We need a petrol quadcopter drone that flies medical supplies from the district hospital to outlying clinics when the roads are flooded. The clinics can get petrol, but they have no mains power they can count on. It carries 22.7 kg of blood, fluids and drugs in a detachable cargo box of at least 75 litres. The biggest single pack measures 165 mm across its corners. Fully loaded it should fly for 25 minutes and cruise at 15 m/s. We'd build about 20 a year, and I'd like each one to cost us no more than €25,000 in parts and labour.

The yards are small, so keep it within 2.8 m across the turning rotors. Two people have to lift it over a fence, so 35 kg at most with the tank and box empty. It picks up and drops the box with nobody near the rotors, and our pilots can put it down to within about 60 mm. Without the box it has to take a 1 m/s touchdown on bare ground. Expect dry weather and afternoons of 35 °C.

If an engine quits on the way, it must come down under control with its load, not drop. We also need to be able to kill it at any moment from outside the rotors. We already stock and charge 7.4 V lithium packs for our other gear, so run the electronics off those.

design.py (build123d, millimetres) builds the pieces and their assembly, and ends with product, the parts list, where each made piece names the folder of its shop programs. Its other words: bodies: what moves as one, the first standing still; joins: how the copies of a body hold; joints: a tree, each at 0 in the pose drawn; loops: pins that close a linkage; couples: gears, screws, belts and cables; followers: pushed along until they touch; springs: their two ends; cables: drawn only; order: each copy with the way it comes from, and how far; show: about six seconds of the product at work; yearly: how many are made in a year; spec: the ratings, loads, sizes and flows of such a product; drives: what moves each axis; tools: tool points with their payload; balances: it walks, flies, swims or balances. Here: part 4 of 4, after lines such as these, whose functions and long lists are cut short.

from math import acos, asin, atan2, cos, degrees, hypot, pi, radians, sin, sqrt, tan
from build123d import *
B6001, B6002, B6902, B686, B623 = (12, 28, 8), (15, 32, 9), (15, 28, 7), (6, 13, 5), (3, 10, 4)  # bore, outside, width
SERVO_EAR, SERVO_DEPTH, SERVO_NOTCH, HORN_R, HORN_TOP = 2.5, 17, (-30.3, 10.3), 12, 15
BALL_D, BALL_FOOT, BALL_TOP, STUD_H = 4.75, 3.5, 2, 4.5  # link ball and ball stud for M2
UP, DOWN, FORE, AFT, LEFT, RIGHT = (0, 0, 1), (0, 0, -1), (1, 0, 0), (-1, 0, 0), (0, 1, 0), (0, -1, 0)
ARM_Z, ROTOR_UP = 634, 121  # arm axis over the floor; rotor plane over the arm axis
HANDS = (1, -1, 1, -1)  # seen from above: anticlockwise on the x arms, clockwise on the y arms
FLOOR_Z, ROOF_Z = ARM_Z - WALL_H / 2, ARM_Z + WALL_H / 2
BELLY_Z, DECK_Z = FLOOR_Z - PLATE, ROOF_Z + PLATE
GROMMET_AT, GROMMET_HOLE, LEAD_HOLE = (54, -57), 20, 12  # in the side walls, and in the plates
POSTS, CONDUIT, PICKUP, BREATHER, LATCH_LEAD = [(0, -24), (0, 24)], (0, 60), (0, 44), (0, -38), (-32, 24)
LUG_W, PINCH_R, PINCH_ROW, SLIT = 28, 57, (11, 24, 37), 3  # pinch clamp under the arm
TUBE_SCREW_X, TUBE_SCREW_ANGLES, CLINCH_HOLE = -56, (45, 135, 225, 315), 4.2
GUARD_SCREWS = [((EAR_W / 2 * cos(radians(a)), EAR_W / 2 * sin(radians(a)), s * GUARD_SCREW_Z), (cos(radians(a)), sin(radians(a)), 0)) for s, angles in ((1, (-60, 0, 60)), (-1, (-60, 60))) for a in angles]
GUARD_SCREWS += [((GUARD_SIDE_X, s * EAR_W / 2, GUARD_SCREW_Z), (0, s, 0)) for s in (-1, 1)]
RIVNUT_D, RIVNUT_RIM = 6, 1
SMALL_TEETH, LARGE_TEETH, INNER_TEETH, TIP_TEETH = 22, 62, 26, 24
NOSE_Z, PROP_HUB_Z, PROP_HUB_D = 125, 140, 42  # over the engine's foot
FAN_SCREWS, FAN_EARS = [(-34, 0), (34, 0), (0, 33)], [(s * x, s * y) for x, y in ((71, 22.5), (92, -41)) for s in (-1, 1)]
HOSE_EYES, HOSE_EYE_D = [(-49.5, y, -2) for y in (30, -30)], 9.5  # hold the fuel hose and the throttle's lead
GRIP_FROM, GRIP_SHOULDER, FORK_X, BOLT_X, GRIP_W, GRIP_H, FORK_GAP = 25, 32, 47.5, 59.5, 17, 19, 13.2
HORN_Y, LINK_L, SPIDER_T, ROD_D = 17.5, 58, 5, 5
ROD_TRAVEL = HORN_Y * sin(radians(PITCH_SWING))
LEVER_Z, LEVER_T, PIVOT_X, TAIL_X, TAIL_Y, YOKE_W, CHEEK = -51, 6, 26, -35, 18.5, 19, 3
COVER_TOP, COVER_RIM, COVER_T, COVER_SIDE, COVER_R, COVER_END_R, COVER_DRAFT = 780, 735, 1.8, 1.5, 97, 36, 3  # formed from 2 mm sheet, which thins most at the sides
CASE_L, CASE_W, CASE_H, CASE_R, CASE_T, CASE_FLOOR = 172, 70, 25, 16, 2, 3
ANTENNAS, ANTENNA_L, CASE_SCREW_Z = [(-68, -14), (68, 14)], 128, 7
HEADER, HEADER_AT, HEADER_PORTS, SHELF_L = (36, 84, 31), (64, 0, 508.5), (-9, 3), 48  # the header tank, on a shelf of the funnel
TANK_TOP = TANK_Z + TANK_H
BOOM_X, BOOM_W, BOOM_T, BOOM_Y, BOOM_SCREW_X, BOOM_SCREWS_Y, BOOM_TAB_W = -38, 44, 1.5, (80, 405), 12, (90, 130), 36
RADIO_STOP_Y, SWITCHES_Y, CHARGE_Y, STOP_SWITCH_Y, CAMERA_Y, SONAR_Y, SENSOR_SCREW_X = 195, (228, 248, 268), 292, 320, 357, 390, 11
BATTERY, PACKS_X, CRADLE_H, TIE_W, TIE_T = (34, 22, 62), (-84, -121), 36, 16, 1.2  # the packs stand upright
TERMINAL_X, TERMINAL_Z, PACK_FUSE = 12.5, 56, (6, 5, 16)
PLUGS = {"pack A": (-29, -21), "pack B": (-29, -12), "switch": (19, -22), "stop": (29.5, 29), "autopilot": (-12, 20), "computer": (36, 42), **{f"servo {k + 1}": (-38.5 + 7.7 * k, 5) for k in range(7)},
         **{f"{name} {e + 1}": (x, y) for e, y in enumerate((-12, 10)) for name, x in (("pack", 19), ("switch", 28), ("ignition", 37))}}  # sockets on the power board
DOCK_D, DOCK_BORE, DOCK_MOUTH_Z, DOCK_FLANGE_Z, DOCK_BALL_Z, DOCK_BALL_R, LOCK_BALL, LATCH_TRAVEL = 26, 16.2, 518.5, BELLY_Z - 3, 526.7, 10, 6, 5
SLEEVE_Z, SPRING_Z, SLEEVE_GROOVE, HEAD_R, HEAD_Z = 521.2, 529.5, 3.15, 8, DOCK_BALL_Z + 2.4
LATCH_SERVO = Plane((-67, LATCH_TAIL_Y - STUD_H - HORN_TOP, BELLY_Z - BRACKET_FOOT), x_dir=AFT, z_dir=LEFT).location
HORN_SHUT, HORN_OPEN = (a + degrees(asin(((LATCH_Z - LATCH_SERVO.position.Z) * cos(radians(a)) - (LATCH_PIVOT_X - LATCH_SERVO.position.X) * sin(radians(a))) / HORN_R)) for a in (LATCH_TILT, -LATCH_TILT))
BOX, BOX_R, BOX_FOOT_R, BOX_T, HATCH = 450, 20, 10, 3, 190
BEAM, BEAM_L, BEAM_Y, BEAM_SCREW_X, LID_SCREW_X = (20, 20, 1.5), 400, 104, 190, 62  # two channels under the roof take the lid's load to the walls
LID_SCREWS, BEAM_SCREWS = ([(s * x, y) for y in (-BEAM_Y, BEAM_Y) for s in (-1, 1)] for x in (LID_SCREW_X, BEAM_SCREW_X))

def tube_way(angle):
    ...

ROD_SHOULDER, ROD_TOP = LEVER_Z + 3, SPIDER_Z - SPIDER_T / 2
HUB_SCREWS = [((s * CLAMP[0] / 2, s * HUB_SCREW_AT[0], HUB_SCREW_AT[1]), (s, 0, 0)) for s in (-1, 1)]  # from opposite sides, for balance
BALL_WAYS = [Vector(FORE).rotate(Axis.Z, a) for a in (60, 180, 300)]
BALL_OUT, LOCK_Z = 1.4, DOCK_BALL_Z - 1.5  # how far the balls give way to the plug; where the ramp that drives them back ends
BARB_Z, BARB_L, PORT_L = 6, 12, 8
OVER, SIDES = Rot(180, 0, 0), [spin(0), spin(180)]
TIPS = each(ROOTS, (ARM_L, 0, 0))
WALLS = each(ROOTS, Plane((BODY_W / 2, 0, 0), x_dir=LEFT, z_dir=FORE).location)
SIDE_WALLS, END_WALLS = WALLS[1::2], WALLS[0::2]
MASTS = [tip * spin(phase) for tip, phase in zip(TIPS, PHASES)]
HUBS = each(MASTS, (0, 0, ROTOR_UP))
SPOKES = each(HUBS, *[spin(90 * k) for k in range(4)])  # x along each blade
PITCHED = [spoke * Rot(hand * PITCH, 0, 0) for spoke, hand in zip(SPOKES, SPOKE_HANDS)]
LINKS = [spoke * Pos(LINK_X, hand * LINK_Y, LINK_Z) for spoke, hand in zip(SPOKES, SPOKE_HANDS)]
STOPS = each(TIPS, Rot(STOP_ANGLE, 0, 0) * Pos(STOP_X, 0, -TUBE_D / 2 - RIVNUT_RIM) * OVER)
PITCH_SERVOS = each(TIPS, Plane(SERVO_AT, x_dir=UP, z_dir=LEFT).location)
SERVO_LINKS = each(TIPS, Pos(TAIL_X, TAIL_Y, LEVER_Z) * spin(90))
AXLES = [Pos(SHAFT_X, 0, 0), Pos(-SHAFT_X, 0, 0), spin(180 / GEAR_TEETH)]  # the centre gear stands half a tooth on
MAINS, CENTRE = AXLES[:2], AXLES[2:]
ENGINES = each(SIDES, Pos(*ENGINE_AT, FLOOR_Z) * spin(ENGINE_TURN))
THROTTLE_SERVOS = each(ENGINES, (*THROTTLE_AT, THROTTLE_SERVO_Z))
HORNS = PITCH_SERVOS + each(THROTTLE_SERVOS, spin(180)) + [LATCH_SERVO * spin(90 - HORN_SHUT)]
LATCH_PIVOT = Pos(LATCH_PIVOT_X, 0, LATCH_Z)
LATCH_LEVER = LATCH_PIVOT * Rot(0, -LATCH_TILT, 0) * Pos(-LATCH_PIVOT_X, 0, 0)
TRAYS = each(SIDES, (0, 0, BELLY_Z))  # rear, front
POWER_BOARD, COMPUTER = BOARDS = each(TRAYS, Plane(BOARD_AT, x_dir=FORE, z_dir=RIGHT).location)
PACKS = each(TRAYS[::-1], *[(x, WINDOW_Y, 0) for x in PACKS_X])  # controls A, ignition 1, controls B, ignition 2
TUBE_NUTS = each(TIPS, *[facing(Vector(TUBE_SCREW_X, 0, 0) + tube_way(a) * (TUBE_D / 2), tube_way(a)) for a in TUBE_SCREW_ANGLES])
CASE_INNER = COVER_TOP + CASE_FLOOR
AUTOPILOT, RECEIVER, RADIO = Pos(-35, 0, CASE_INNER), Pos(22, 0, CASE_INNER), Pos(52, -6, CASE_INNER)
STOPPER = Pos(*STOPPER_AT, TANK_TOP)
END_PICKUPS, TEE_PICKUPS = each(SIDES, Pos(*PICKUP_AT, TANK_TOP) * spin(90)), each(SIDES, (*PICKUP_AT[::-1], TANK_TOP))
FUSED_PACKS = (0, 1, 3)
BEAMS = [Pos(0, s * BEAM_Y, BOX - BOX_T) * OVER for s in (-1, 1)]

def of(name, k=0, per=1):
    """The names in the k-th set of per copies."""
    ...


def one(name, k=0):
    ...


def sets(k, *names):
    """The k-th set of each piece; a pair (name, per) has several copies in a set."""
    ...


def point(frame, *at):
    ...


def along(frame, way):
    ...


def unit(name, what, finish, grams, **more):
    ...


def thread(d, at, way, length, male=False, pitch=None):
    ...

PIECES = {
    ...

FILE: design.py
    **unit("Key", "parallel key DIN 6885 A 5 x 5 x 18", "steel", 3.3), **unit("Mast key", "parallel key DIN 6885 A 3 x 3 x 22", "steel", 1.5),
    **unit("Freewheel key", "parallel key DIN 6885-3 A 8 x 5 x 16", "steel", 4.5), **unit("Woodruff key", "Woodruff key DIN 6888 3 x 5", "steel", 1.1),
    **unit("Foot bush", "spacer sleeve 4.3 x 6 x 4", "stainless steel", 0.4), **unit("Foot washer", "washer ISO 7093 M4", "stainless steel", 0.8),
    **unit("Slide strip", "nylon wear strip 56 x 12 x 1.5", "#d8d8d4 plastic", 1.2, material="PA6"),
    **unit("Beam washer", "washer ISO 7093 M5", "stainless steel", 1.5), **unit("End washer", "washer ISO 7093 M6", "zinc steel", 2.8), **unit("Cover washer", "washer ISO 7093 M4", "zinc steel", 0.8),
    **unit("Spindle washer", "shim ring 6 x 8 x 1.5", "steel", 0.25), **unit("Shim", "shim ring 6 x 8 x 0.5", "steel", 0.1), **unit("Rod bush", "plain bush 5 x 7 x 5, sintered bronze", "bronze", 0.7),
    **unit("Circlip", "circlip DIN 471 26 x 1.2", "blackened steel", 2, material="spring steel", flexible=True), **unit("Grommet", "rubber grommet for a 20 mm hole", "black rubber", 2, material="rubber NBR"),
    **unit("Shaft circlip", "circlip DIN 471 15 x 1", "blackened steel", 0.7, material="spring steel", flexible=True),
    **unit("Plate grommet", "rubber grommet for a 12 mm hole in 8 mm plate", "black rubber", 1, material="rubber NBR"),
    **unit("Clinch nut", "self-clinching nut M3 for 1.5 mm sheet", "zinc steel", 0.4, threads=[thread(3, (0, 0, 0), DOWN, 3.1)]),
    **unit("Rivet nut", "blind rivet nut M4, aluminium", "aluminium", 0.6, threads=[thread(4, (0, 0, -RIVNUT_RIM), UP, 10)]),
    **unit("Box rivet nut", "closed-end blind rivet nut M6, aluminium", "aluminium", 1.6, threads=[thread(6, (0, 0, -RIVNUT_RIM), UP, 15)]),
    **unit("Thumb screw", "flat knurled thumb screw DIN 653 M6 x 14", "stainless steel", 20, threads=[thread(6, (0, 0, 0), DOWN, 14, True)]),
    **unit("Tank pad", "self-adhesive silicone sponge pad 16 x 10 x 8, to 200 C", "black rubber", 0.5, material="silicone"), **unit("Lid gasket", "self-adhesive foam gasket 191 x 201 x 1.5", "black foam", 1, material="foam"),
    **unit("Heat mat", "self-adhesive heat shield mat, aluminised glass felt 76 x 56 x 3, to 500 C", "aluminium", 4, material="felt"),
    **unit("Charging socket", "six-pin panel socket GX12, 3 A", "chrome", 9, threads=[thread(12, (0, 0, 0), UP, 10, True, 1)]),
    **unit("Socket cap", "rubber dust cap for a GX12 socket", "black rubber", 1, material="rubber EPDM"), **unit("Charging fuse", "sleeved in-line fuse 3 A 32 V", "#202022 plastic", 1.5),
    **unit("Stop switch", "latching emergency stop button for a 16 mm hole, two break contacts, 3 A", "red plastic", 14, threads=[thread(16, (0, 0, 0), DOWN, 8, True, 1)]),
    **unit("Stop switch nut", "panel nut M16 x 1", "chrome", 2.5, threads=[thread(16, (0, 0, 0), UP, 3, False, 1)]),
    **unit("Stop receiver", "radio emergency stop receiver 868 MHz with antenna and two contacts of 1 A, 5 to 9 V 0.3 W", "#202022 plastic", 18, threads=[thread(3, (s * SENSOR_SCREW_X, 0, 0), DOWN, 7) for s in (-1, 1)]),
    **unit("Socket nut", "panel nut M12 x 1", "chrome", 1.5, threads=[thread(12, (0, 0, 0), UP, 3, False, 1)]),
    **unit("Antenna", "whip antenna with SMA bulkhead", "#2a2a2c plastic", 14, threads=[thread(6.3, (0, 0, 0), DOWN, 9, True, 0.7)]),
    **unit("Antenna nut", "SMA bulkhead nut", "brass", 0.5, threads=[thread(6.3, (0, 0, 0), UP, 2, False, 0.7)]),
    **unit("Autopilot", "open-source flight controller board in its case, with gyros, barometer and compass, 5 V 1.5 W", "#303034 plastic", 28),
    **unit("Position receiver", "GPS receiver with patch antenna, 5 V 0.3 W", "#c8b48c plastic", 14), **unit("Radio", "telemetry and control radio, 5 V 0.5 W", "blue plastic", 10),
    **unit("Vision computer", "single-board computer 1 GHz, 5 V 2.5 W", "#202022 plastic", 40),
    **unit("Camera", "USB camera module, 5 V 0.7 W", "#202022 plastic", 16, threads=[thread(3, (s * SENSOR_SCREW_X, 0, 0), DOWN, 7) for s in (-1, 1)]),
    **unit("Sonar", "ultrasonic range sensor, 5 V 0.02 W", "#202022 plastic", 8, threads=[thread(3, (s * SENSOR_SCREW_X, 0, 0), DOWN, 7) for s in (-1, 1)]),
    **unit("Speed pickup", "Hall gear-tooth speed sensor M8 with lock nut, 5 V", "stainless steel", 10, threads=[thread(8, (0, 0, 0), DOWN, 12, True)]),
    **unit("Switch", "toggle switch, single pole, 10 A 28 V", "#202022 plastic", 5, threads=[thread(6, (0, 0, 0), UP, 8, True, 0.75)]),
    **unit("Battery", "lithium battery pack 2S 7.4 V 2.2 Ah, 25 A, with protection and thermistor", "blue plastic", 95),
    **unit("Battery strap", "hook-and-loop strap 16 mm", "black fabric", 2, material="fabric"),
    **unit("Ignition unit", "twin capacitor-discharge ignition unit, 7.4 V 0.8 A", "aluminium", 120),
    **unit("Tank stopper", "expanding tank stopper 24 mm with filler valve and a vent with rollover valve", "black rubber", 22, material="rubber NBR"),
    **unit("Fuel pickup", "fuel pickup with 20 micron mesh foot, elbow and NBR bush for a 14 mm hole", "#d8d8d4 plastic", 5, material="acetal (POM)"),
    **unit("Fuel pickup with tee", "fuel pickup with 20 micron mesh foot, tee and NBR bush for a 14 mm hole", "#d8d8d4 plastic", 5, material="acetal (POM)"),
    **unit("Header tank", "header tank (air trap) 80 ml for petrol, with two inlets and two felt clunks", "#d8d8d4 plastic", 32, material="HDPE"),
    **unit("Header strap", "hook-and-loop strap 16 mm", "black fabric", 2, material="fabric"),
}

BODIES, JOINTS, LOOPS, COUPLES, FOLLOWERS, DRIVES, JOINS = {"frame": []}, [], [], [], [], [], []


def joint(name, kind, on, at, axis, pieces, **more):
    """A body, and the joint of the same name that it moves on."""
    BODIES[name] = pieces
    JOINTS.append({"name": name, "type": kind, "on": on, "moves": name, "at": at, "axis": axis, **more})


def pressed(*pairs, how="press"):
    JOINS.extend([a, b, how] for a, b in pairs)


SERVO_RATING = {"rated": 0.7, "peak": 2, "speed": 600}
for e in range(2):
    joint(f"engine {e + 1}", "hinge", "frame", point(ENGINES[e], 0, 0, NOSE_Z), UP,
          sets(e, "Crankshaft", "Engine shaft", ("Flange screw", 4), "Engine bearing inner ring", "Flywheel", "Clutch rotor", "Clutch drum", ("Clutch screw", 4), ("Pulley bearing outer ring", 2),
               ("Pulley bearing inner ring", 2), "Small pulley", "Shaft circlip", "Woodruff key", "Flywheel washer", "Flywheel nut") + [one("Key", 9 + e)])
    joint(f"main shaft {e + 1}", "hinge", "frame", point(MAINS[e], 0, 0, ARM_Z), UP,
          sets(e, "Main shaft", ("Shaft bearing inner ring", 2), ("Key", 3), "Inner pulley", "Inner flange", "Long spacer", "Spacer", "Gear", "Gear spacer", "End washer", "End screw", "Freewheel sleeve", "Freewheel",
               ("Freewheel key", 2), "Pulley hub", "Large pulley", ("Pulley screw", 6)))
    joint(f"throttle {e + 1}", "hinge", "frame", point(THROTTLE_SERVOS[e], 0, 0, HORN_TOP), UP, [one("Servo horn", 4 + e), one("Ball stud", e)], range=[-37.5, 37.5])
    joint(f"butterfly {e + 1}", "hinge", "frame", point(THROTTLE_SERVOS[e], 0, 0, HORN_TOP + 20), UP, [one("Throttle lever", e)], range=[-38, 38])
    FOLLOWERS.append({"joint": f"butterfly {e + 1}", "between": sets(e, "Throttle lever", "Ball stud"), "pushed": True})
    DRIVES += [{"joint": f"engine {e + 1}", "by": sets(e, "Engine", "Crankshaft"), "rated": 11.8, "peak": 12.7, "speed": 45000},
               {"joint": f"throttle {e + 1}", "by": sets(4 + e, "Servo", "Servo horn"), **SERVO_RATING}]
    pressed(sets(e, "Engine bearing outer ring", "Engine bracket"), sets(e, "Engine bearing inner ring", "Engine shaft"), sets(e, "Freewheel", "Freewheel sleeve"), sets(e, "Freewheel", "Pulley hub"),
            *[(ring, one("Small pulley", e)) for ring in of("Pulley bearing outer ring", e, 2)], *[(ring, one("Engine shaft", e)) for ring in of("Pulley bearing inner ring", e, 2)])
    pressed(sets(e, "Shaft circlip", "Engine shaft"), how="snap")
    pressed(sets(e, "Grommet", "Side wall"), how="snap")
    pressed(sets(e, "Heat mat", "Side wall"), (one("Freewheel key", 2 * e), one("Pulley hub", e)), how="glue")
joint("centre shaft", "hinge", "frame", [0, 0, ARM_Z], UP,
      ["Centre shaft-1", *sets(2, ("Shaft bearing inner ring", 2), ("Key", 3), "Spacer", "Gear", "Gear spacer", "End washer", "End screw"), *sets(1, ("Inner pulley", 2), ("Inner flange", 2))])
COUPLES += [{"follows": "main shaft 1", "drive": "engine 1", "between": ["Large pulley-1", "Small pulley-1"], "belt": "Engine belt-1"},
            {"follows": "centre shaft", "drive": "main shaft 1", "ratio": -1, "between": ["Gear-3", "Gear-1"]},
            {"follows": "main shaft 2", "drive": "centre shaft", "ratio": -1, "between": ["Gear-2", "Gear-3"]},
            {"follows": "engine 2", "drive": "main shaft 2", "between": ["Small pulley-2", "Large pulley-2"], "belt": "Engine belt-2"}]  # engine 2 drives as engine 1 does, and either can turn all four rotors
# An inner ring's seat is ground to k5, a few microns over the size drawn
for k, shaft in enumerate(["Main shaft-1", "Main shaft-2", "Centre shaft-1"]):
    pressed(*zip(of("Shaft bearing outer ring", k, 2), ("Bottom plate-1", "Top plate-1")), *[(ring, shaft) for ring in of("Shaft bearing inner ring", k, 2)], (one("Shaft seal", k), "Gear case-1"))

HORN_SWING = degrees(asin(ROD_TRAVEL * (PIVOT_X - TAIL_X) / PIVOT_X / HORN_R))
MAST_SPACERS = [of("Mast spacer", 0, 2), ["Long mast spacer-1", "Short mast spacer-1"], of("Mast spacer", 1, 2), ["Short mast spacer-2", "Long mast spacer-2"]]  # under and over each tip pulley

for a, (shaft, pulley) in enumerate((("main shaft 1", 1), ("centre shaft", 4), ("main shaft 2", 2), ("centre shaft", 3))):
    tip, n, across = TIPS[a], a + 1, along(TIPS[a], LEFT)
    blades = range(4 * a, 4 * a + 4)
    ball = lambda k: sets(k, "Link ball", "Link screw")
    joint(f"rotor {n}", "hinge", "frame", point(tip, 0, 0, 0), UP,
          sets(a, "Mast", ("Mast bearing inner ring", 2), ("Rod bush", 2), "Mast collar", "Collar screw", "Tip pulley", "Tip flange", "Mast key", "Rotor hub", ("Hub screw", 2), ("Drive pin", 2), "Guide pin",
               ("Spindle", 4), ("Grip bearing inner ring", 8), ("Thrust bearing race", 4), ("Shim", 8), ("Spindle washer", 4)) + MAST_SPACERS[a])
    COUPLES.append({"follows": f"rotor {n}", "drive": shaft, "between": [one("Tip pulley", a), f"Inner pulley-{pulley}"], "belt": one("Arm belt", a)})
    joint(f"pitch servo {n}", "hinge", "frame", point(PITCH_SERVOS[a], 0, 0, HORN_TOP), along(tip, RIGHT), [one("Servo horn", a), *ball(33 + 2 * a)], range=[-round(HORN_SWING), round(HORN_SWING)])
    DRIVES.append({"joint": f"pitch servo {n}", "by": sets(a, "Servo", "Servo horn"), **SERVO_RATING})
    joint(f"servo link {n}", "hinge", f"pitch servo {n}", point(SERVO_LINKS[a], 0, 0, LINK_L), across, [one("Ball link", 16 + a)])
    joint(f"pitch lever {n}", "hinge", "frame", point(tip, PIVOT_X, 0, LEVER_Z), across, [one("Pitch lever", a), *ball(32 + 2 * a)])
    joint(f"push rod {n}", "slide", f"rotor {n}", point(tip, 0, 0, ROTOR_UP), UP,
          sets(a, "Push rod", "Pitch spider", "Spider screw", "Rod bearing inner ring", "Rod nut") + [c for b in blades for c in ball(2 * b + 1)], range=[-2.8, 2.8])
    joint(f"yoke {n}", "turn-slide", f"pitch lever {n}", point(tip, 0, 0, LEVER_Z), along(tip, FORE), sets(a, "Yoke", "Rod bearing outer ring") + of("Lever pin", 2 * a, 2),
          about=across, range={"slide": [-0.5, 0.5], "turn": [-7, 7]})
    LOOPS += [{"between": [f"servo link {n}", f"pitch lever {n}"], "at": point(SERVO_LINKS[a], 0, 0, 0), "axis": across},
              *[{"between": [f"yoke {n}", f"push rod {n}"], "at": point(tip, 0, 0, z), "axis": UP} for z in (ROD_SHOULDER - B623[2], ROD_SHOULDER)]]
    for b in blades:
        name, spoke = f"{n}{'abcd'[b % 4]}", along(SPOKES[b], (HANDS[a], 0, 0))
        joint(f"blade pitch {name}", "hinge", f"rotor {n}", point(SPOKES[b], GRIP_SHOULDER, 0, 0), spoke,
              sets(b, "Blade grip", ("Grip bearing outer ring", 2), "Thrust bearing cage", "Rotor blade", "Blade bolt", "Blade nut") + ball(2 * b))
        joint(f"pitch link {name}", "hinge", f"blade pitch {name}", point(LINKS[b], 0, 0, 0), spoke, [one("Ball link", b)])
        LOOPS.append({"between": [f"pitch link {name}", f"push rod {n}"], "at": point(LINKS[b], 0, 0, LINK_L), "axis": spoke})
        pressed(*[(ring, one("Blade grip", b)) for ring in of("Grip bearing outer ring", b, 2)])
    pressed(*zip(of("Rod bush", a, 2), sets(a, "Mast", "Rotor hub")), sets(a, "Guide pin", "Rotor hub"),
            *[(ring, one("Mast", a)) for ring in of("Mast bearing inner ring", a, 2)], *[(pin, one("Rotor hub", a)) for pin in of("Drive pin", a, 2)],
            *zip(of("Lever pin", a, 4), sets(a, "Yoke", "Yoke", "Pivot block", "Pivot block")), (one("Dowel", a), one("End wall", a // 2)))
    pressed(sets(a, "Rod bearing outer ring", "Yoke"), *[(c, one("Tip housing", a)) for c in of("Bearing carrier", a, 2)], *zip(of("Mast bearing outer ring", a, 2), of("Bearing carrier", a, 2)),
            sets(a, "Slide strip", "Arm tube"), (one("Tank pad", a), "Bottom plate-1"), how="glue")
    pressed(*[(nut, one("Arm tube", a)) for nut in sets(a, "Rivet nut", ("Clinch nut", 4)) + of("Rivet nut", 2 + a, 2)],
            *[(one("Box rivet nut", a), sheet) for sheet in ("Cargo box-1", one("Roof beam", a // 2))], how="crimp")  # rivet nuts are upset, and clinch nuts make the wall flow into their groove
    pressed(sets(a, "Arm socket", "Arm tube"), sets(a, "Rotor hub", "Mast"), how="clamp")

# The lever gives the sleeve 180 N at the servo's rated torque; the loaded box presses the balls into it with 270 N, so that it takes 100 N to lift when dry
UNLATCHED = {"latch servo": int(HORN_OPEN - HORN_SHUT)}
joint("latch servo", "hinge", "frame", point(LATCH_SERVO, 0, 0, HORN_TOP), RIGHT, ["Servo horn-7", "Ball stud-3"], range=[0, UNLATCHED["latch servo"]])
DRIVES.append({"joint": "latch servo", "by": ["Servo-7", "Servo horn-7"], **SERVO_RATING})
joint("latch lever", "hinge", "frame", point(LATCH_PIVOT, 0, 0, 0), LEFT, ["Latch lever-1", *of("Lever pin", 8, 2)])
joint("latch", "slide", "frame", [0, 0, SPRING_Z], UP, ["Dock sleeve-1"], range=[0, LATCH_TRAVEL + 0.1])
LOOPS += [{"between": ["latch lever", "latch servo"], "type": "slot", "at": point(HORNS[6], 0, HORN_R, HORN_TOP + STUD_H), "axis": LEFT, "along": along(LATCH_LEVER, FORE)},
          {"between": ["latch", "latch lever"], "type": "slot", "at": point(LATCH_LEVER, 0, 0, 0), "axis": LEFT, "along": FORE}]
pressed(*zip(of("Lever pin", 4, 4), ["Latch lever-1"] * 2 + ["Latch block-1"] * 2))
for k, way in enumerate(BALL_WAYS):
    joint(f"lock ball {k + 1}", "slide", "frame", point(Pos(way * DOCK_BALL_R), 0, 0, DOCK_BALL_Z), along(Pos(0, 0, 0), way), [one("Lock ball", k)], range=[0, BALL_OUT], after=UNLATCHED)
    FOLLOWERS.append({"joint": f"lock ball {k + 1}", "between": [one("Lock ball", k), "Dock plug-1"], "pushed": True})
joint("cargo", "slide", "frame", [0, 0, DOCK_BALL_Z], DOWN,
      sets(0, "Dock plug", "Plug washer", "Plug nut", "Box lid", ("Dock dog", 4), ("Dog screw", 4), ("Box rivet nut", 4), ("Thumb screw", 4), "Lid gasket", "Cargo box", ("Roof beam", 2), ("Beam washer", 4),
           ("Beam screw", 4), ("Beam nut", 4)), range=[0, 60], after=UNLATCHED, comes_out=True, holds_by=["Lock ball-1", "Dock plug-1"])
INSERTS = ["Tray-1"] * 4 + ["Tray-2"] * 4 + ["Antenna box floor-1"] * 2 + ["Fan cover-1"] * 4 + ["Fan cover-2"] * 4
pressed(*[(one("Insert", k), holder) for k, holder in enumerate(INSERTS)])  # knurled, and melted in
pressed(("Tank stopper-1", "Fuel tank-1"))  # it goes in loose, and its screw swells it
pressed(*[(pickup, "Fuel tank-1") for pickup in sets(0, ("Fuel pickup", 2), ("Fuel pickup with tee", 2))], ("Socket cap-1", "Charging socket-1"))  # rubber, drawn as it is squeezed
pressed(*[(one("Charging fuse", k), one("Battery", pack)) for k, pack in enumerate(FUSED_PACKS)], how="glue")
pressed(("Header strap-1", "Header tank-1"), ("Header strap-1", "Dock funnel-1"), how="tie")
pressed(*[(module, "Antenna box floor-1") for module in ("Autopilot-1", "Position receiver-1", "Radio-1")], how="glue")  # on damping foam tape, which is not drawn
pressed(("Lid gasket-1", "Box lid-1"), how="glue")
pressed(*[(one("Battery strap", k), other) for k, tray in enumerate(("Tray-2", "Tray-2", "Tray-1", "Tray-1")) for other in (tray, one("Battery", k))], how="tie")
pressed(("Circlip-1", "Dock socket-1"), ("Plate grommet-1", "Bottom plate-1"), ("Plate grommet-2", "Top plate-1"), how="snap")


def put(names, way=UP, travel=40, frame=None):
    return {"put": [names] if isinstance(names, str) else names, "from": along(frame, way) if frame else list(way), "travel": travel}


def first(names):
    return {"put": [names] if isinstance(names, str) else names}


def group(name, steps, *how):
    """Steps that are done aside, and the step that brings the result in."""
    return [{"group": name, "steps": steps}, put("@" + name, *how)]


def bearing(name, k):
    return sets(k, f"{name} bearing outer ring", f"{name} bearing inner ring")


def servo_steps(k, frame, way, travel):
    return [put(sets(k, "Servo", "Servo horn"), way, travel, frame), put(of("Servo screw", k, 4), UP, 8, frame)]


def shaft_steps(k, shaft, pulleys, spacer):
    keys, axle = of("Key", k, 3), AXLES[k]
    steps = [first(shaft)]
    for key, pulley in zip(keys, pulleys):
        steps += [put(one("Inner flange", pulley), UP, 170), put(key, FORE, 10, axle), put(one("Inner pulley", pulley), UP, 170)]
    return group(shaft, steps + [put(spacer, UP, 130), put(keys[len(pulleys)], FORE, 10, axle)], UP, 180)


def arm_steps(a):
    tip, servo, (lower, upper) = TIPS[a], PITCH_SERVOS[a], MAST_SPACERS[a]
    link = [one("Ball link", 16 + a), *of("Link ball", 16 + a, 2)]
    mast = [first(one("Mast", a)), put(one("Rod bush", 2 * a), DOWN, 8), put(bearing("Mast", 2 * a + 1), UP, 150), put(one("Bearing carrier", 2 * a + 1), UP, 155), put(lower, UP, 140),
            put(one("Mast key", a), FORE, 6, MASTS[a])]
    steps = [first(one("Tip housing", a)), put(one("Tip pulley", a), FORE, 75, tip), put(one("Tip flange", a), FORE, 75, tip), *group(f"mast {a + 1}", mast, DOWN, 155),
             put(upper, UP, 115), put(one("Bearing carrier", 2 * a), UP, 85), put(bearing("Mast", 2 * a), UP, 80), put(one("Mast collar", a), UP, 75), put(one("Collar screw", a), FORE, 6, MASTS[a])]
    steps += group(f"pitch servo {a + 1}", [first(one("Servo frame", a)), *servo_steps(a, servo, LEFT, 30)], AFT, 40, tip)
    steps += [put(of("Frame screw", a, 2), AFT, 16, tip), put(link, DOWN, 75), put(one("Link screw", 33 + 2 * a), LEFT, 12, tip)]
    tube = [first(one("Arm tube", a)), put(one("Rivet nut", a), DOWN, 12), put(one("Slide strip", a), DOWN, 5), *[put(one("Clinch nut", k), DOWN, 5, TUBE_NUTS[k]) for k in range(4 * a, 4 * a + 4)],
            put(of("Rivet nut", 2 + a, 2), UP, 12, STOPS[a]), put(one("Arm stop", a), UP, 5, STOPS[a]), put(of("Stop screw", a, 2), UP, 12, STOPS[a]), put(one("Jack screw", a), FORE, 26, tip)]
    steps += group(f"tube {a + 1}", tube, AFT, 25, tip)
    steps += [put(name, tube_way(angle), 8, tip) for name, angle in zip(of("Tube screw", a, 4), TUBE_SCREW_ANGLES)]
    steps += [put(one("Landing loop", a), DOWN, 30), put(of("Loop screw", a, 2), FORE, 10, tip), *[put(one(name, a), DOWN, 14) for name in ("Foot bush", "Foot washer", "Foot screw")],
              put(one("Pivot block", a), DOWN, 10), put(one("Pivot screw", a), DOWN, 25)]
    steps += group(f"push rod {a + 1}", [first(one("Yoke", a)), put(bearing("Rod", a), UP, 8), put(one("Push rod", a), UP, 14), put(one("Rod nut", a), DOWN, 8)], DOWN, 230)
    steps += [put(one("Pitch lever", a), DOWN, 12), put(one("Link screw", 32 + 2 * a), LEFT, 12, tip)]
    steps += [put(of("Lever pin", a, 4)[k::2], way, 10, tip) for k, way in enumerate((RIGHT, LEFT))]
    return group(f"arm {a + 1}", steps, FORE, 45, tip)


def head_steps(a):
    steps = [first(one("Rotor hub", a)), put(one("Rod bush", 2 * a + 1), DOWN, 38)]
    for b in range(4 * a, 4 * a + 4):
        out, back = (lambda names, travel, way=way: put(names, way, travel, SPOKES[b]) for way in (FORE, AFT))
        grip = [first(one("Blade grip", b)), back(bearing("Grip", 2 * b), 8), back([one("Ball link", b), *of("Link ball", b, 2)], 6), back(one("Link screw", 2 * b), 12),
                out(sets(b, "Thrust bearing cage", "Thrust bearing race"), 38), out(one("Shim", 2 * b), 34), out(bearing("Grip", 2 * b + 1), 33), out(one("Shim", 2 * b + 1), 28),
                out(one("Spindle", b), 67), back(one("Spindle washer", b), 23)]
        steps += group(f"grip {b + 1}", grip, FORE, 25, SPOKES[b])
    steps = group(f"head {a + 1}", steps, UP, 110) + [put(of("Drive pin", a, 2), FORE, 16, HUBS[a])]
    steps += [put(name, way, 16, HUBS[a]) for name, (_, way) in zip(of("Hub screw", a, 2), HUB_SCREWS)]
    steps += [put(one("Guide pin", a), LEFT, 14, HUBS[a]), put(one("Pitch spider", a), UP, 12), put(one("Spider screw", a), UP, 12)]
    for b in range(4 * a, 4 * a + 4):
        steps += [put(one("Link screw", 2 * b + 1), FORE, 12, SPOKES[b]), put(one("Rotor blade", b), FORE, 25, SPOKES[b]), put(one("Blade bolt", b), UP, 27, PITCHED[b]), put(one("Blade nut", b), DOWN, 7, PITCHED[b])]
    return steps


def engine_steps(e):
    engine, servo = ENGINES[e], THROTTLE_SERVOS[e]
    steps = [first(sets(e, "Engine", "Crankshaft", "Throttle lever")), put(one("Muffler", e), LEFT, 20, engine), put(of("Muffler screw", e, 4), LEFT, 14, engine), put(one("Engine shaft", e), UP, 10),
             put(of("Flange screw", e, 4), UP, 18), put(one("Servo bracket", e), RIGHT, 45, engine), put(of("Angle screw", e, 2), RIGHT, 10, engine),
             *group(f"throttle servo {e + 1}", [first(sets(4 + e, "Servo", "Servo horn")), put(one("Ball stud", e), UP, 5)], RIGHT, 35, engine), put(of("Servo screw", 4 + e, 4), UP, 90),
             put(one("Engine bracket", e), UP, 75), put(bearing("Engine", e), UP, 72), put(one("Woodruff key", e), FORE, 8, engine)]
    screws = of("Fan screw", e, len(FAN_SCREWS + FAN_EARS))
    steps = group(f"engine {e + 1}", steps, UP, 240) + [put(of("Engine washer", e, 4), DOWN, 5), put(of("Engine screw", e, 4), DOWN, 20)]
    steps += group(f"fan cover {e + 1}", [first(one("Fan cover", e)), put([one("Insert", 10 + 4 * e + k) for k in range(4)], DOWN, 8)], DOWN, 45)
    return steps + [put(screws[:len(FAN_SCREWS)], DOWN, 10), put(one("Flywheel", e), DOWN, 38), put(one("Flywheel washer", e), DOWN, 18), put(one("Flywheel nut", e), DOWN, 16)]


def fan_guard_steps(e):
    """The guard goes on once the belt is taut and the engine's screws are tight."""
    return [put(one("Fan guard", e), DOWN, 35), put(of("Fan screw", e, len(FAN_SCREWS + FAN_EARS))[len(FAN_SCREWS):], DOWN, 10)]


def reduction_steps(e):
    """The bracket's screws are tightened with the belt taut, and the engine's last, so that the bearing lines the engine up."""
    steps = [put(of("Bracket washer", e, 2), UP, 5), put(of("Bracket screw", e, 2), UP, 24), put(one("Key", 9 + e), FORE, 8, ENGINES[e]), put(one("Clutch rotor", e), UP, 62)]
    steps += group(f"small pulley {e + 1}", [first(one("Small pulley", e)), put(bearing("Pulley", 2 * e + 1), DOWN, 24), put(bearing("Pulley", 2 * e), DOWN, 16), put(one("Clutch drum", e), DOWN, 10),
                                             put(of("Clutch screw", e, 4), DOWN, 35)], UP, 62)
    steps += [put(one("Shaft circlip", e), UP, 15), put(one("Spacer", e), UP, 50), put(one("Key", 3 * e + 2), FORE, 8)]
    steps += group(f"large pulley {e + 1}", [first(one("Pulley hub", e)), put(one("Freewheel", e), DOWN, 22), put(one("Freewheel key", 2 * e), DOWN, 22),
                                             *group(f"sleeve {e + 1}", [first(one("Freewheel sleeve", e)), put(one("Freewheel key", 2 * e + 1), AFT, 8)], DOWN, 24), put(one("Large pulley", e), UP, 30),
                                             put(of("Pulley screw", e, 6), DOWN, 25)], UP, 30)
    return steps + [put(one("End washer", e), UP, 10), put(one("End screw", e), UP, 16), {"put": [one("Engine belt", e)], "in_place": "threaded"}]


def tray_steps(k, board, packs):
    steps = [first(one("Tray", k)), put(of("Insert", k, 4), UP, 8, BOARDS[k]), put(board, UP, 30, BOARDS[k]), put(of("Board screw", k, 4), UP, 8, BOARDS[k]),
             put([one("Battery", p) for p in packs], UP, 40), {"put": [one("Battery strap", p) for p in packs], "in_place": "tied"},
             put([one("Charging fuse", k) for k, p in enumerate(FUSED_PACKS) if p in packs], RIGHT, 8, TRAYS[k])]
    return group(f"tray {k + 1}", steps, DOWN, 85) + [put(of("Tray screw", k, 4), DOWN, 12)]


def latch_steps():
    """The socket covers the centre shaft's lower bearing, so the latch goes on after the top plate: until then an anvil backs each shaft and its inner ring through the bottom plate."""
    return [put("Dock socket-1", DOWN, 30), put(of("Dock screw", 0, 3), DOWN, 14), *[put(one("Lock ball", k), way, 8) for k, way in enumerate(BALL_WAYS)], put("Latch spring-1", DOWN, 28),
            put("Servo bracket-3", DOWN, 10), put(of("Angle screw", 2, 2), DOWN, 10), put(["Servo-7", "Servo horn-7"], DOWN, 35), put(of("Servo screw", 6, 4), LEFT, 8),
            put("Dock sleeve-1", DOWN, 15), put("Circlip-1", DOWN, 5), put("Latch block-1", DOWN, 10), put(one("Pivot screw", 4), DOWN, 32), put("Latch lever-1", DOWN, 22),
            *[put(of("Lever pin", 4, 4)[k::2], way, 10) for k, way in enumerate((RIGHT, LEFT))], put("Ball stud-3", LEFT, 12)]


ORDER = [first("Bottom plate-1"), *[put(bearing("Shaft", 2 * k), UP, 12) for k in range(3)], put("Plate grommet-1", UP, 14)]
for k in range(2):
    ORDER += group(f"end wall {k + 1}", [first(one("End wall", k)), put(one("Dowel", 2 * k), DOWN, 12), put(one("Dowel", 2 * k + 1), UP, 12)], UP, 170)
for k, wall in enumerate(SIDE_WALLS):
    ORDER += [put(one("Side wall", k), UP, 20, wall), put(of("Corner screw", k, 4), UP, 18, wall), put(one("Grommet", k), UP, 14, wall), put(one("Heat mat", k), DOWN, 8, wall)]
ORDER += [*group("boom", [first("Sensor boom-1"), put(["Camera-1", "Sonar-1", "Stop receiver-1"], DOWN, 10), put(of("Sensor screw", 0, 6), UP, 8), put(of("Switch", 0, 3), UP, 22), put(of("Switch nut", 0, 3), DOWN, 20),
                            put("Charging socket-1", UP, 20), put("Socket nut-1", DOWN, 20), put("Socket cap-1", DOWN, 8), put("Stop switch-1", DOWN, 20), put("Stop switch nut-1", UP, 20)], UP, 12),
          put(of("Boom screw", 0, 4), UP, 16), put(of("Plate screw", 0, 12), DOWN, 18), *[step for a, wall in enumerate(WALLS) for step in (put(one("Arm socket", a), UP, 24, wall), put(of("Socket screw", a, 4), UP, 16, wall))]]
# Each endless belt lies round its tip pulley before the mast goes in, and hangs out of the tube's root. All four arms go in before any shaft, and are pushed on to their stops: the loops then lie open
# over the bearings with 28 mm of slack, of which a pulley's flange needs 22. Each shaft is lowered through its loops and pressed home
for a in range(4):
    ORDER += [*arm_steps(a), put(one("Tip guard", a), FORE, 80, TIPS[a]),
              *[put(name, way, 8, TIPS[a]) for name, (_, way) in zip(of("Guard screw", a, len(GUARD_SCREWS)), GUARD_SCREWS)]]
ORDER += [*shaft_steps(2, "Centre shaft-1", [2, 3], "Spacer-3"), *[step for k in range(2) for step in shaft_steps(k, one("Main shaft", k), [k], one("Long spacer", k))]]
# The jack screw tensions each belt, the pinch screws close the sleeve, and the socket's screws are tightened last
for a in range(4):
    ORDER += [{"put": [one("Arm belt", a)], "in_place": "threaded"}, put(of("Pinch screw", a, len(PINCH_ROW)), FORE, 28, WALLS[a])]
ORDER += [*engine_steps(0), *engine_steps(1), *group("gear case", [first("Gear case-1"), put(of("Shaft seal", 0, 3), UP, 28)], UP, 82), *[put(one("Gear", k), UP, 90) for k in range(3)], put(of("Gear spacer", 0, 3), UP, 62),
          *group("top plate", [first("Top plate-1"), *[put(bearing("Shaft", 2 * k + 1), DOWN, 12) for k in range(3)]], UP, 60), put(of("Plate screw", 1, 12), UP, 18), put(of("Case screw", 0, 8), UP, 18),
          put("End washer-3", UP, 6), put(one("End screw", 2), UP, 16), put("Plate grommet-2", UP, 14), put(["Speed pickup-1", "Breather-1"], UP, 16), *latch_steps(), *reduction_steps(0), *reduction_steps(1),
          *fan_guard_steps(0), *fan_guard_steps(1), put(of("Ignition unit", 0, 2), DOWN, 25), put(of("Ignition screw", 0, 4), DOWN, 10), *tray_steps(0, "Power board-1", [2, 3]), *tray_steps(1, "Vision computer-1", [0, 1]), put(of("Tank pad", 0, 4), DOWN, 10),
          *group("tank", [first("Dock funnel-1"), put("Header tank-1", UP, 10), {"put": ["Header strap-1"], "in_place": "tied"}, put("Fuel tank-1", UP, 62), put("Tank stopper-1", UP, 15),
                          put(sets(0, ("Fuel pickup", 2), ("Fuel pickup with tee", 2)), UP, 55)], DOWN, 75), put(of("Funnel screw", 0, 4), DOWN, 70),
          put(of("Cover post", 0, 2) + of("Bracket post", 0, 2), UP, 10), put("Belt cover-1", UP, 50),
          *group("avionics", [first("Antenna box floor-1"), put("Insert-9", AFT, 8), put("Insert-10", FORE, 8), put(["Autopilot-1", "Position receiver-1", "Radio-1"], UP, 10)], UP, 10),
          put(of("Cover washer", 0, 4), UP, 5), put(of("Cover screw", 0, 4), UP, 14),
          *group("antenna box", [first("Antenna box-1"), put(of("Antenna", 0, 2), UP, 12), put(of("Antenna nut", 0, 2), DOWN, 25)], UP, 28), put("Box screw-1", AFT, 10), put("Box screw-2", FORE, 10),
          *[step for a in range(4) for step in head_steps(a)],
          *group("cargo", [first("Cargo box-1"),
                           *[{"put": [one("Roof beam", k)], "turn": {"at": point(beam, -BEAM_L / 2, 0, BEAM[1]), "axis": list(LEFT), "angle": 90}, "path": [[BEAM_L / 2 - BEAM[1] / 2, -beam.position.Y, 0], [0, 0, BOX]]}
                             for k, beam in enumerate(BEAMS)],
                           put(of("Beam washer", 0, 4), UP, 5), put(of("Beam screw", 0, 4), UP, 18),
                           *[{"put": [one("Beam nut", k)], "path": [[0, 0, -30], [-x, -y, 0], [0, 0, 60]]} for k, (x, y) in enumerate(BEAM_SCREWS)], put(of("Box rivet nut", 0, 4), UP, 20),
                           *group("lid", [first("Box lid-1"), put("Lid gasket-1", DOWN, 5), put("Dock plug-1", UP, 20), put("Plug washer-1", DOWN, 18), put("Plug nut-1", DOWN, 16),
                                          put(of("Dock dog", 0, 4), UP, 5), put(of("Dog screw", 0, 4), DOWN, 14)], UP, 20),
                           put(of("Thumb screw", 0, 4), UP, 16)], DOWN, 60)]
ORDER[-1]["aside"] = {"Dock sleeve-1": [0, 0, LATCH_TRAVEL], **{one("Lock ball", k): list(way * (BALL_OUT - 0.2)) for k, way in enumerate(BALL_WAYS)}}


def cable(d, *points, finish="black rubber"):
    points = [Vector(*p) for p in points]
    ways = [after - before for before, after in zip(points[:1] + points, points[1:] + points[-1:])]
    return {"d": d, "finish": finish, "through": [["frame", [round(v, 1) for v in p], [round(v, 3) for v in way.normalized()]] for p, way in zip(points, ways)]}


def within(frame, *points):
    return [point(frame, *p) for p in points]


def plug(name):
    """Out of a socket of the power board."""
    return within(POWER_BOARD * Pos(*PLUGS[name]), (0, 0, 7), (0, 0, 16))


def outward(e, x=0, z=0):
    """Through the grommet on an engine's side, so far off its middle."""
    return within(SIDE_WALLS[1 - e] * Pos(*GROMMET_AT) * Pos(x, z), (0, 0, -26), (0, 0, -7), (0, 0, 4))


def along_boom(k, y):
    """The k-th lead through the rear grommet and along the boom, to just short of y."""
    x, z = 3 * (k % 3) - 4.5, 3 * (k // 3) - 3
    lane = BOOM_X + (-14 - k % 2 * 3 if k < 6 else 14), FLOOR_Z + 6 + 3 * (k // 2 % 3)
    return [*outward(1, x, z), (lane[0], 104, lane[1] + 2), (lane[0], y - 16, lane[1])]


# The loom lies along the plate's spine, under the belts
LOOM_Z = ARM_Z - 42
TO_ARMS = [[(70, 30, 583), (100, 22, LOOM_Z), (122, 8, LOOM_Z + 3)], [(62, 30, 582), (40, 26, LOOM_Z), (16, 32, LOOM_Z + 4)],
           [(66, 28, 582), (30, 20, LOOM_Z), (-90, 18, LOOM_Z), (-120, 12, LOOM_Z + 4)], [(70, 26, 580), (45, 10, 586), (30, -18, LOOM_Z), (2, -30, LOOM_Z + 4)]]
TO_GROMMETS = [[(76, 24, 576), (54, 0, 576)], [(66, 24, 574), (0, 20, 574), (-42, 28, 576)]]
CABLES = [cable(3, *plug(f"servo {a + 1}"), *TO_ARMS[a], *within(TIPS[a], (-636, -10, -37), (-600, -12, -44), (-550, -12, -44), (-150, -12, -44), (-100, -12, -44), (-58, -12, -36), (-48, -12, -23))) for a in range(4)]
OVER_TANK = TANK_TOP + 3
header_port = lambda k, end: within(Pos(*HEADER_AT), (HEADER_PORTS[k], end * (HEADER[1] / 2 + PORT_L), HEADER[2] / 2))[0]
TO_HEADER = [[(32, 72, 524), (50, 60, 521)], [(-22, -72, 526), (0, -66, 522), (44, -62, 522)]]
FEEDS = [[(64, -60, 526), (58, -76, 532)], [(62, 62, 528), (44, 68, 532), (0, 68, 532), (-44, 70, 532), (-55, 78, 534)]]
for e, (side, engine) in enumerate(zip(SIDES, ENGINES)):
    by_wing = lambda dx: within(side, (64 + dx, -90, 576), (72 + dx, -102, 558), (76 + dx, -118, 550))
    through_eyes = lambda dx: [(HOSE_EYES[0][0] + dx, 60, HOSE_EYES[0][2]), *[(x + dx, y, z) for x, y, z in HOSE_EYES]]
    CABLES += [cable(3, *plug(f"servo {5 + e}"), *TO_GROMMETS[e], *outward(e, 5, -2), *by_wing(-2), *within(engine, (-46, 88, -3), *through_eyes(2.8), (-45, -46, 2), (-36, -57, 20), (-20, -57, 28))),
               cable(3, *plug(f"ignition {e + 1}"), (126, 26, (566, 586)[e]), (100, 18, 572), *TO_GROMMETS[e], *outward(e, 5, 2), *by_wing(2), *within(engine, (-37, 102, -15), (-26, 100, -19))),
               cable(5, *within(engine, (34, 90, -22), (52, 90, -22), (76, 86, -18), (100, 75, -4), (114, 58, 30), (121, 45, 68), (122, 26, 81), (122, 9, 81))),
               cable(5, *within(engine, (-26, 78, -20), (-46, 78, -19), (-70, 68, -8), (-92, 52, 16), (-112, 48, 42), (-122, 30, 61), (-122, 9, 63))),
               cable(2.5, *within(engine, (34, 99, -17), (52, 99, -17), (78, 93, -15), (98, 82, -4), (105, 65, 26), (96, 52, 70), (76, 48, 110), (54, 36, 123), (32, 16, 122), (19.5, 8, 119))),
               cable(5, *within(END_PICKUPS[e], (BARB_L, 0, BARB_Z)), *within(side, (174, 72, OVER_TANK + 1), (140, 94, OVER_TANK), (92, 104, OVER_TANK), (74, 140, OVER_TANK), (66, 172, OVER_TANK + 2)),
                     *within(TEE_PICKUPS[e], (BARB_L + 5, 0, BARB_Z), (BARB_L, 0, BARB_Z)), finish="clear"),
               cable(5, *within(TEE_PICKUPS[e], (-BARB_L, 0, BARB_Z), (-BARB_L - 5, 0, BARB_Z)), *within(side, (7, 165, OVER_TANK + 1), (16, 132, OVER_TANK), (28, 97, OVER_TANK + 1), (28, 84, 539)), *TO_HEADER[e],
                     header_port(0, 1 - 2 * e), finish="clear"),
               cable(5, header_port(1, 2 * e - 1), *FEEDS[e], *within(side, (58, -84, 540), (64, -94, 545), (65, -118, 548)),
                     *within(engine, (-53, 90, -3), *through_eyes(-1.5), (-51, -48, 3), (-48, -60, 24), (-45, -60, 62), (-35, -60, 81), (-19, -60, 84)), finish="clear")]
TO_PACKS = {"pack A": [(68, 28, 562), (58, 0, 580), (70, -24, 598)], "pack 1": [(115, 30, 568), (124, 12, 576), (114, -22, 596)],
            "pack B": [(66, 30, 570), (50, 28, 590), (0, 28, 603), (-66, 26, 603)], "pack 2": [(112, 32, 590), (96, 26, 598), (0, 26, 598), (-102, 24, 598)]}
TO_SOCKET = {"pack A": [(100, -22, 596), (50, -18, 582), (-40, -16, 580), (-50, 20, 578)], "pack 1": [(136, -20, 594), (50, -22, 578), (-44, -20, 576), (-54, 20, 574)],
             "pack 2": [(-132, 22, 592), (-104, 20, 586), (-70, 22, 584)]}
for pack, (name, way) in zip(PACKS, TO_PACKS.items()):
    terminals = [within(pack, *[(x, -BATTERY[1] / 2 - out, TERMINAL_Z) for out in outs]) for x, outs in ((TERMINAL_X, (0, 6)), (-TERMINAL_X, (PACK_FUSE[1], PACK_FUSE[1] + 4)))]
    CABLES.append(cable(5 if name[-1] in "AB" else 3, *plug(name), *way, *terminals[0][::-1], finish="red rubber"))
    if name in TO_SOCKET:
        k = list(TO_SOCKET).index(name)
        CABLES.append(cable(3, *terminals[1], *TO_SOCKET[name], *along_boom(3 + k, CHARGE_Y), (BOOM_X - 8, CHARGE_Y - 4, FLOOR_Z + 18), (BOOM_X - 3 + 3 * k, CHARGE_Y, FLOOR_Z + BOOM_T + 10)))
for k, (name, lane, y) in enumerate(zip(("switch", "switch 1", "switch 2", "stop"), (0, 1, 2, 8), (*SWITCHES_Y, RADIO_STOP_Y - 8))):
    x, _, z = plug(name)[1]
    end = [(BOOM_X + 3, y - 1, FLOOR_Z + 12), (BOOM_X, RADIO_STOP_Y - 1.5, FLOOR_Z)] if name == "stop" else [(BOOM_X - 9, y - 6, FLOOR_Z + 20), (BOOM_X - 4, y, FLOOR_Z + 15.5)]
    CABLES.append(cable(3, *plug(name), (x - 8, 28, max(z - 6, 562)), (70, 18, 562 + 3 * k), (0, 16, 562 + 3 * k), (-42, 26, 574), *along_boom(lane, y), *end))
CABLES.append(cable(3, *within(Pos(BOOM_X, 0, FLOOR_Z), (0, RADIO_STOP_Y + 1.5, 0), (3, RADIO_STOP_Y + 9, 12), (14, RADIO_STOP_Y + 24, 10), (14, STOP_SWITCH_Y - 20, 10), (9, STOP_SWITCH_Y - 8, 20), (4, STOP_SWITCH_Y, 15.5))))
for k, y in enumerate((CAMERA_Y, SONAR_Y)):
    CABLES.append(cable(3, *within(COMPUTER, (36, -6 - 6 * k, 9), (36, -6 - 6 * k, 20)), (-116, -22, 568 - 3 * k), (-62, -16, 568 - 3 * k), (-48, 16, 572), *along_boom(6 + k, y - 8), (BOOM_X + 2, y - 9, FLOOR_Z + 12), (BOOM_X, y, FLOOR_Z)))
INTO_CASE = [(0, 0, DECK_Z - 12), (0, 0, DECK_Z + 4), (0, 0, COVER_TOP - 30), (0, 0, COVER_TOP + 1), (0, -9, COVER_TOP + 12), (0, -26, COVER_TOP + 13)]
CABLES += [cable(3, *plug("servo 7"), (86, 26, 574), (40, 24, 570), (-20, 24, 570), (*LATCH_LEAD, FLOOR_Z + 3), (*LATCH_LEAD, BELLY_Z - 3), (-36, 15, 540), (-45, 6, 538), (-50, 4, 534)),
           cable(3, *plug("computer"), (126, 35, 610), (112, 31, 604), (94, 26, 598), (48, 14, 596), (38, -20, 596), (-50, -26, 596), *within(COMPUTER, (-12, 23.5, 22), (-12, 23.5, 10))),
           cable(5, *plug("autopilot"), (72, 33, 600), (55, 38, 613), (49, 46, 632), (49, 48, 668), (39, 54, 684), (24, 58, 693), (8, 60, 697), *within(Pos(*CONDUIT) * Pos(1.5, 0), *INTO_CASE), (-9, 21, CASE_INNER + 9)),
           cable(2.5, *within(COMPUTER, (-24, 23.5, 10), (-24, 23.5, 22)), (-50, -14, 602), (-46, 24, 604), (-48, 46, 616), (-49, 48, 668), (-39, 54, 684), (-24, 58, 693), (-9, 60, 697), *within(Pos(*CONDUIT) * Pos(-2.5, 1), *INTO_CASE),
                 (-20, 21, CASE_INNER + 9)),
           cable(2.5, (*PICKUP, DECK_Z + 11), (-1, PICKUP[1] + 3, DECK_Z + 20), *within(Pos(*CONDUIT) * Pos(-2, -1.5), *INTO_CASE[2:]), (-14, 21, CASE_INNER + 9)),
           cable(2, *within(RECEIVER, (-15, 0, 5)), *within(AUTOPILOT, (28, 0, 5))),
           cable(2, *within(RADIO, (-8, -16, 7), (-20, -13, 13), (-48, -8, 12)), *within(AUTOPILOT, (28, -12, 8))),
           cable(2, *within(RADIO, (4, 8, 7), (10, 12, 10)), (*ANTENNAS[1], COVER_TOP + CASE_H - 9)),
           cable(2, *within(RADIO, (-6, -4, 7), (-20, -4, 15), (-40, -4, 15.5), (-96, -6, 15.5), (-111, -12, 13)), (*ANTENNAS[0], COVER_TOP + CASE_H - 9)),
           cable(5, *within(STOPPER, (0, 10, 16), (0, 12, 34), (0, 28, 44), (0, 60, 22), (0, 84, -6), (0, 86, -40)), finish="clear")]


def controls(throttle, *pitches):
    return {"throttle 1": throttle, "throttle 2": throttle, **{f"pitch servo {a + 1}": pitch for a, pitch in enumerate(pitches)}}


ROTOR_TURN = 360 * LARGE_TEETH / SMALL_TEETH * TIP_TEETH / INNER_TEETH  # of the engines
FLIGHT = [controls(35, 30, 30, 30, 30), controls(20, -15, 10, 30, 10), {**controls(-25, -25, -25, -25, -25), **UNLATCHED}, {"cargo": 60}]

product = {
    "name": "Heavy-lift medical delivery quadcopter drone, petrol, with cargo box",
    "yearly": 20,
    "pieces": PIECES,
    "bodies": BODIES,
    "joins": JOINS,
    "joints": JOINTS,
    "loops": LOOPS,
    "couples": COUPLES,
    "followers": FOLLOWERS,
    "springs": [{"copy": "Latch spring-1", "from": ["latch", [0, 0, SPRING_Z]], "to": ["frame", [0, 0, DOCK_FLANGE_Z]]}],
    "drives": DRIVES,
    "tools": [{"on": "Dock socket-1", "at": [0, 0, DOCK_BALL_Z], "payload_kg": 22.7}],
    "balances": True,
    # Controls, 7.4 V, 4.5 A in flight and 22 A with all seven servos stalled: packs A and B (4.4 Ah, an hour), each behind its own 25 A fuse, and two transistors that conduct unless the first switch lifts their gates.
    # That switch is fed through a resistor on the board, so that its lead can't burn if it chafes through.
    # Each servo has its own 5 A fuse, keyed plug and lead with the autopilot's pulse; the latch servo's lead brings its angle back.
    # Flight 5 V 2 A, from a converter that a diode and a capacitor carry through the servos' dips: over the fourteen-core lead the autopilot (with position receiver, radio and speed pickup), which also reads the packs' voltage.
    # Vision 5 V 2 A, from a second converter behind a fuse of its own: the vision computer, with camera and sonar on its ports and a serial lead to the autopilot.
    # Ignition, twice 7.4 V 0.8 A, isolated: a pack, a 2 A fuse, a switch and a relay each. Each ignition unit reads its Hall pickup and fires two plugs.
    # Stop, twice 7.4 V 0.1 A from the control packs: each relay's coil has its own fuse and its own loop in the five-core lead, through a contact of the stop receiver and one of the stop button.
    # The pilot stops both engines by the receiver's own transmitter, from outside the rotors. The relays stay shut while the autopilot resets; it opens one only by raising that engine's cut signal.
    # Until it is armed by radio it holds the throttles at idle, and cuts both engines at the second tooth that passes the speed pickup, so that a flare on starting can't run the rotors up.
    # Charging: the paired control packs and each ignition pack have a 3 A fuse at the terminal, and a lead to two pins of the capped socket on the boom.
    # Fuel: from four pickups, of which one is covered at any tilt, to the header tank and on to each carburettor; a vent loops over the tank. Hoses are drawn as cables, and tubes, pickups and header solid
    "cables": CABLES,
    "order": ORDER,
    "show": [{"move": {"engine 1": ROTOR_TURN * (k + 1), **move}, "seconds": 1.5, "steady": True} for k, move in enumerate(FLIGHT)],
    "spec": {"grams": 22700 + 4400, "volts": 7.4, "rpm": 7500, "use": "outdoor"},
}
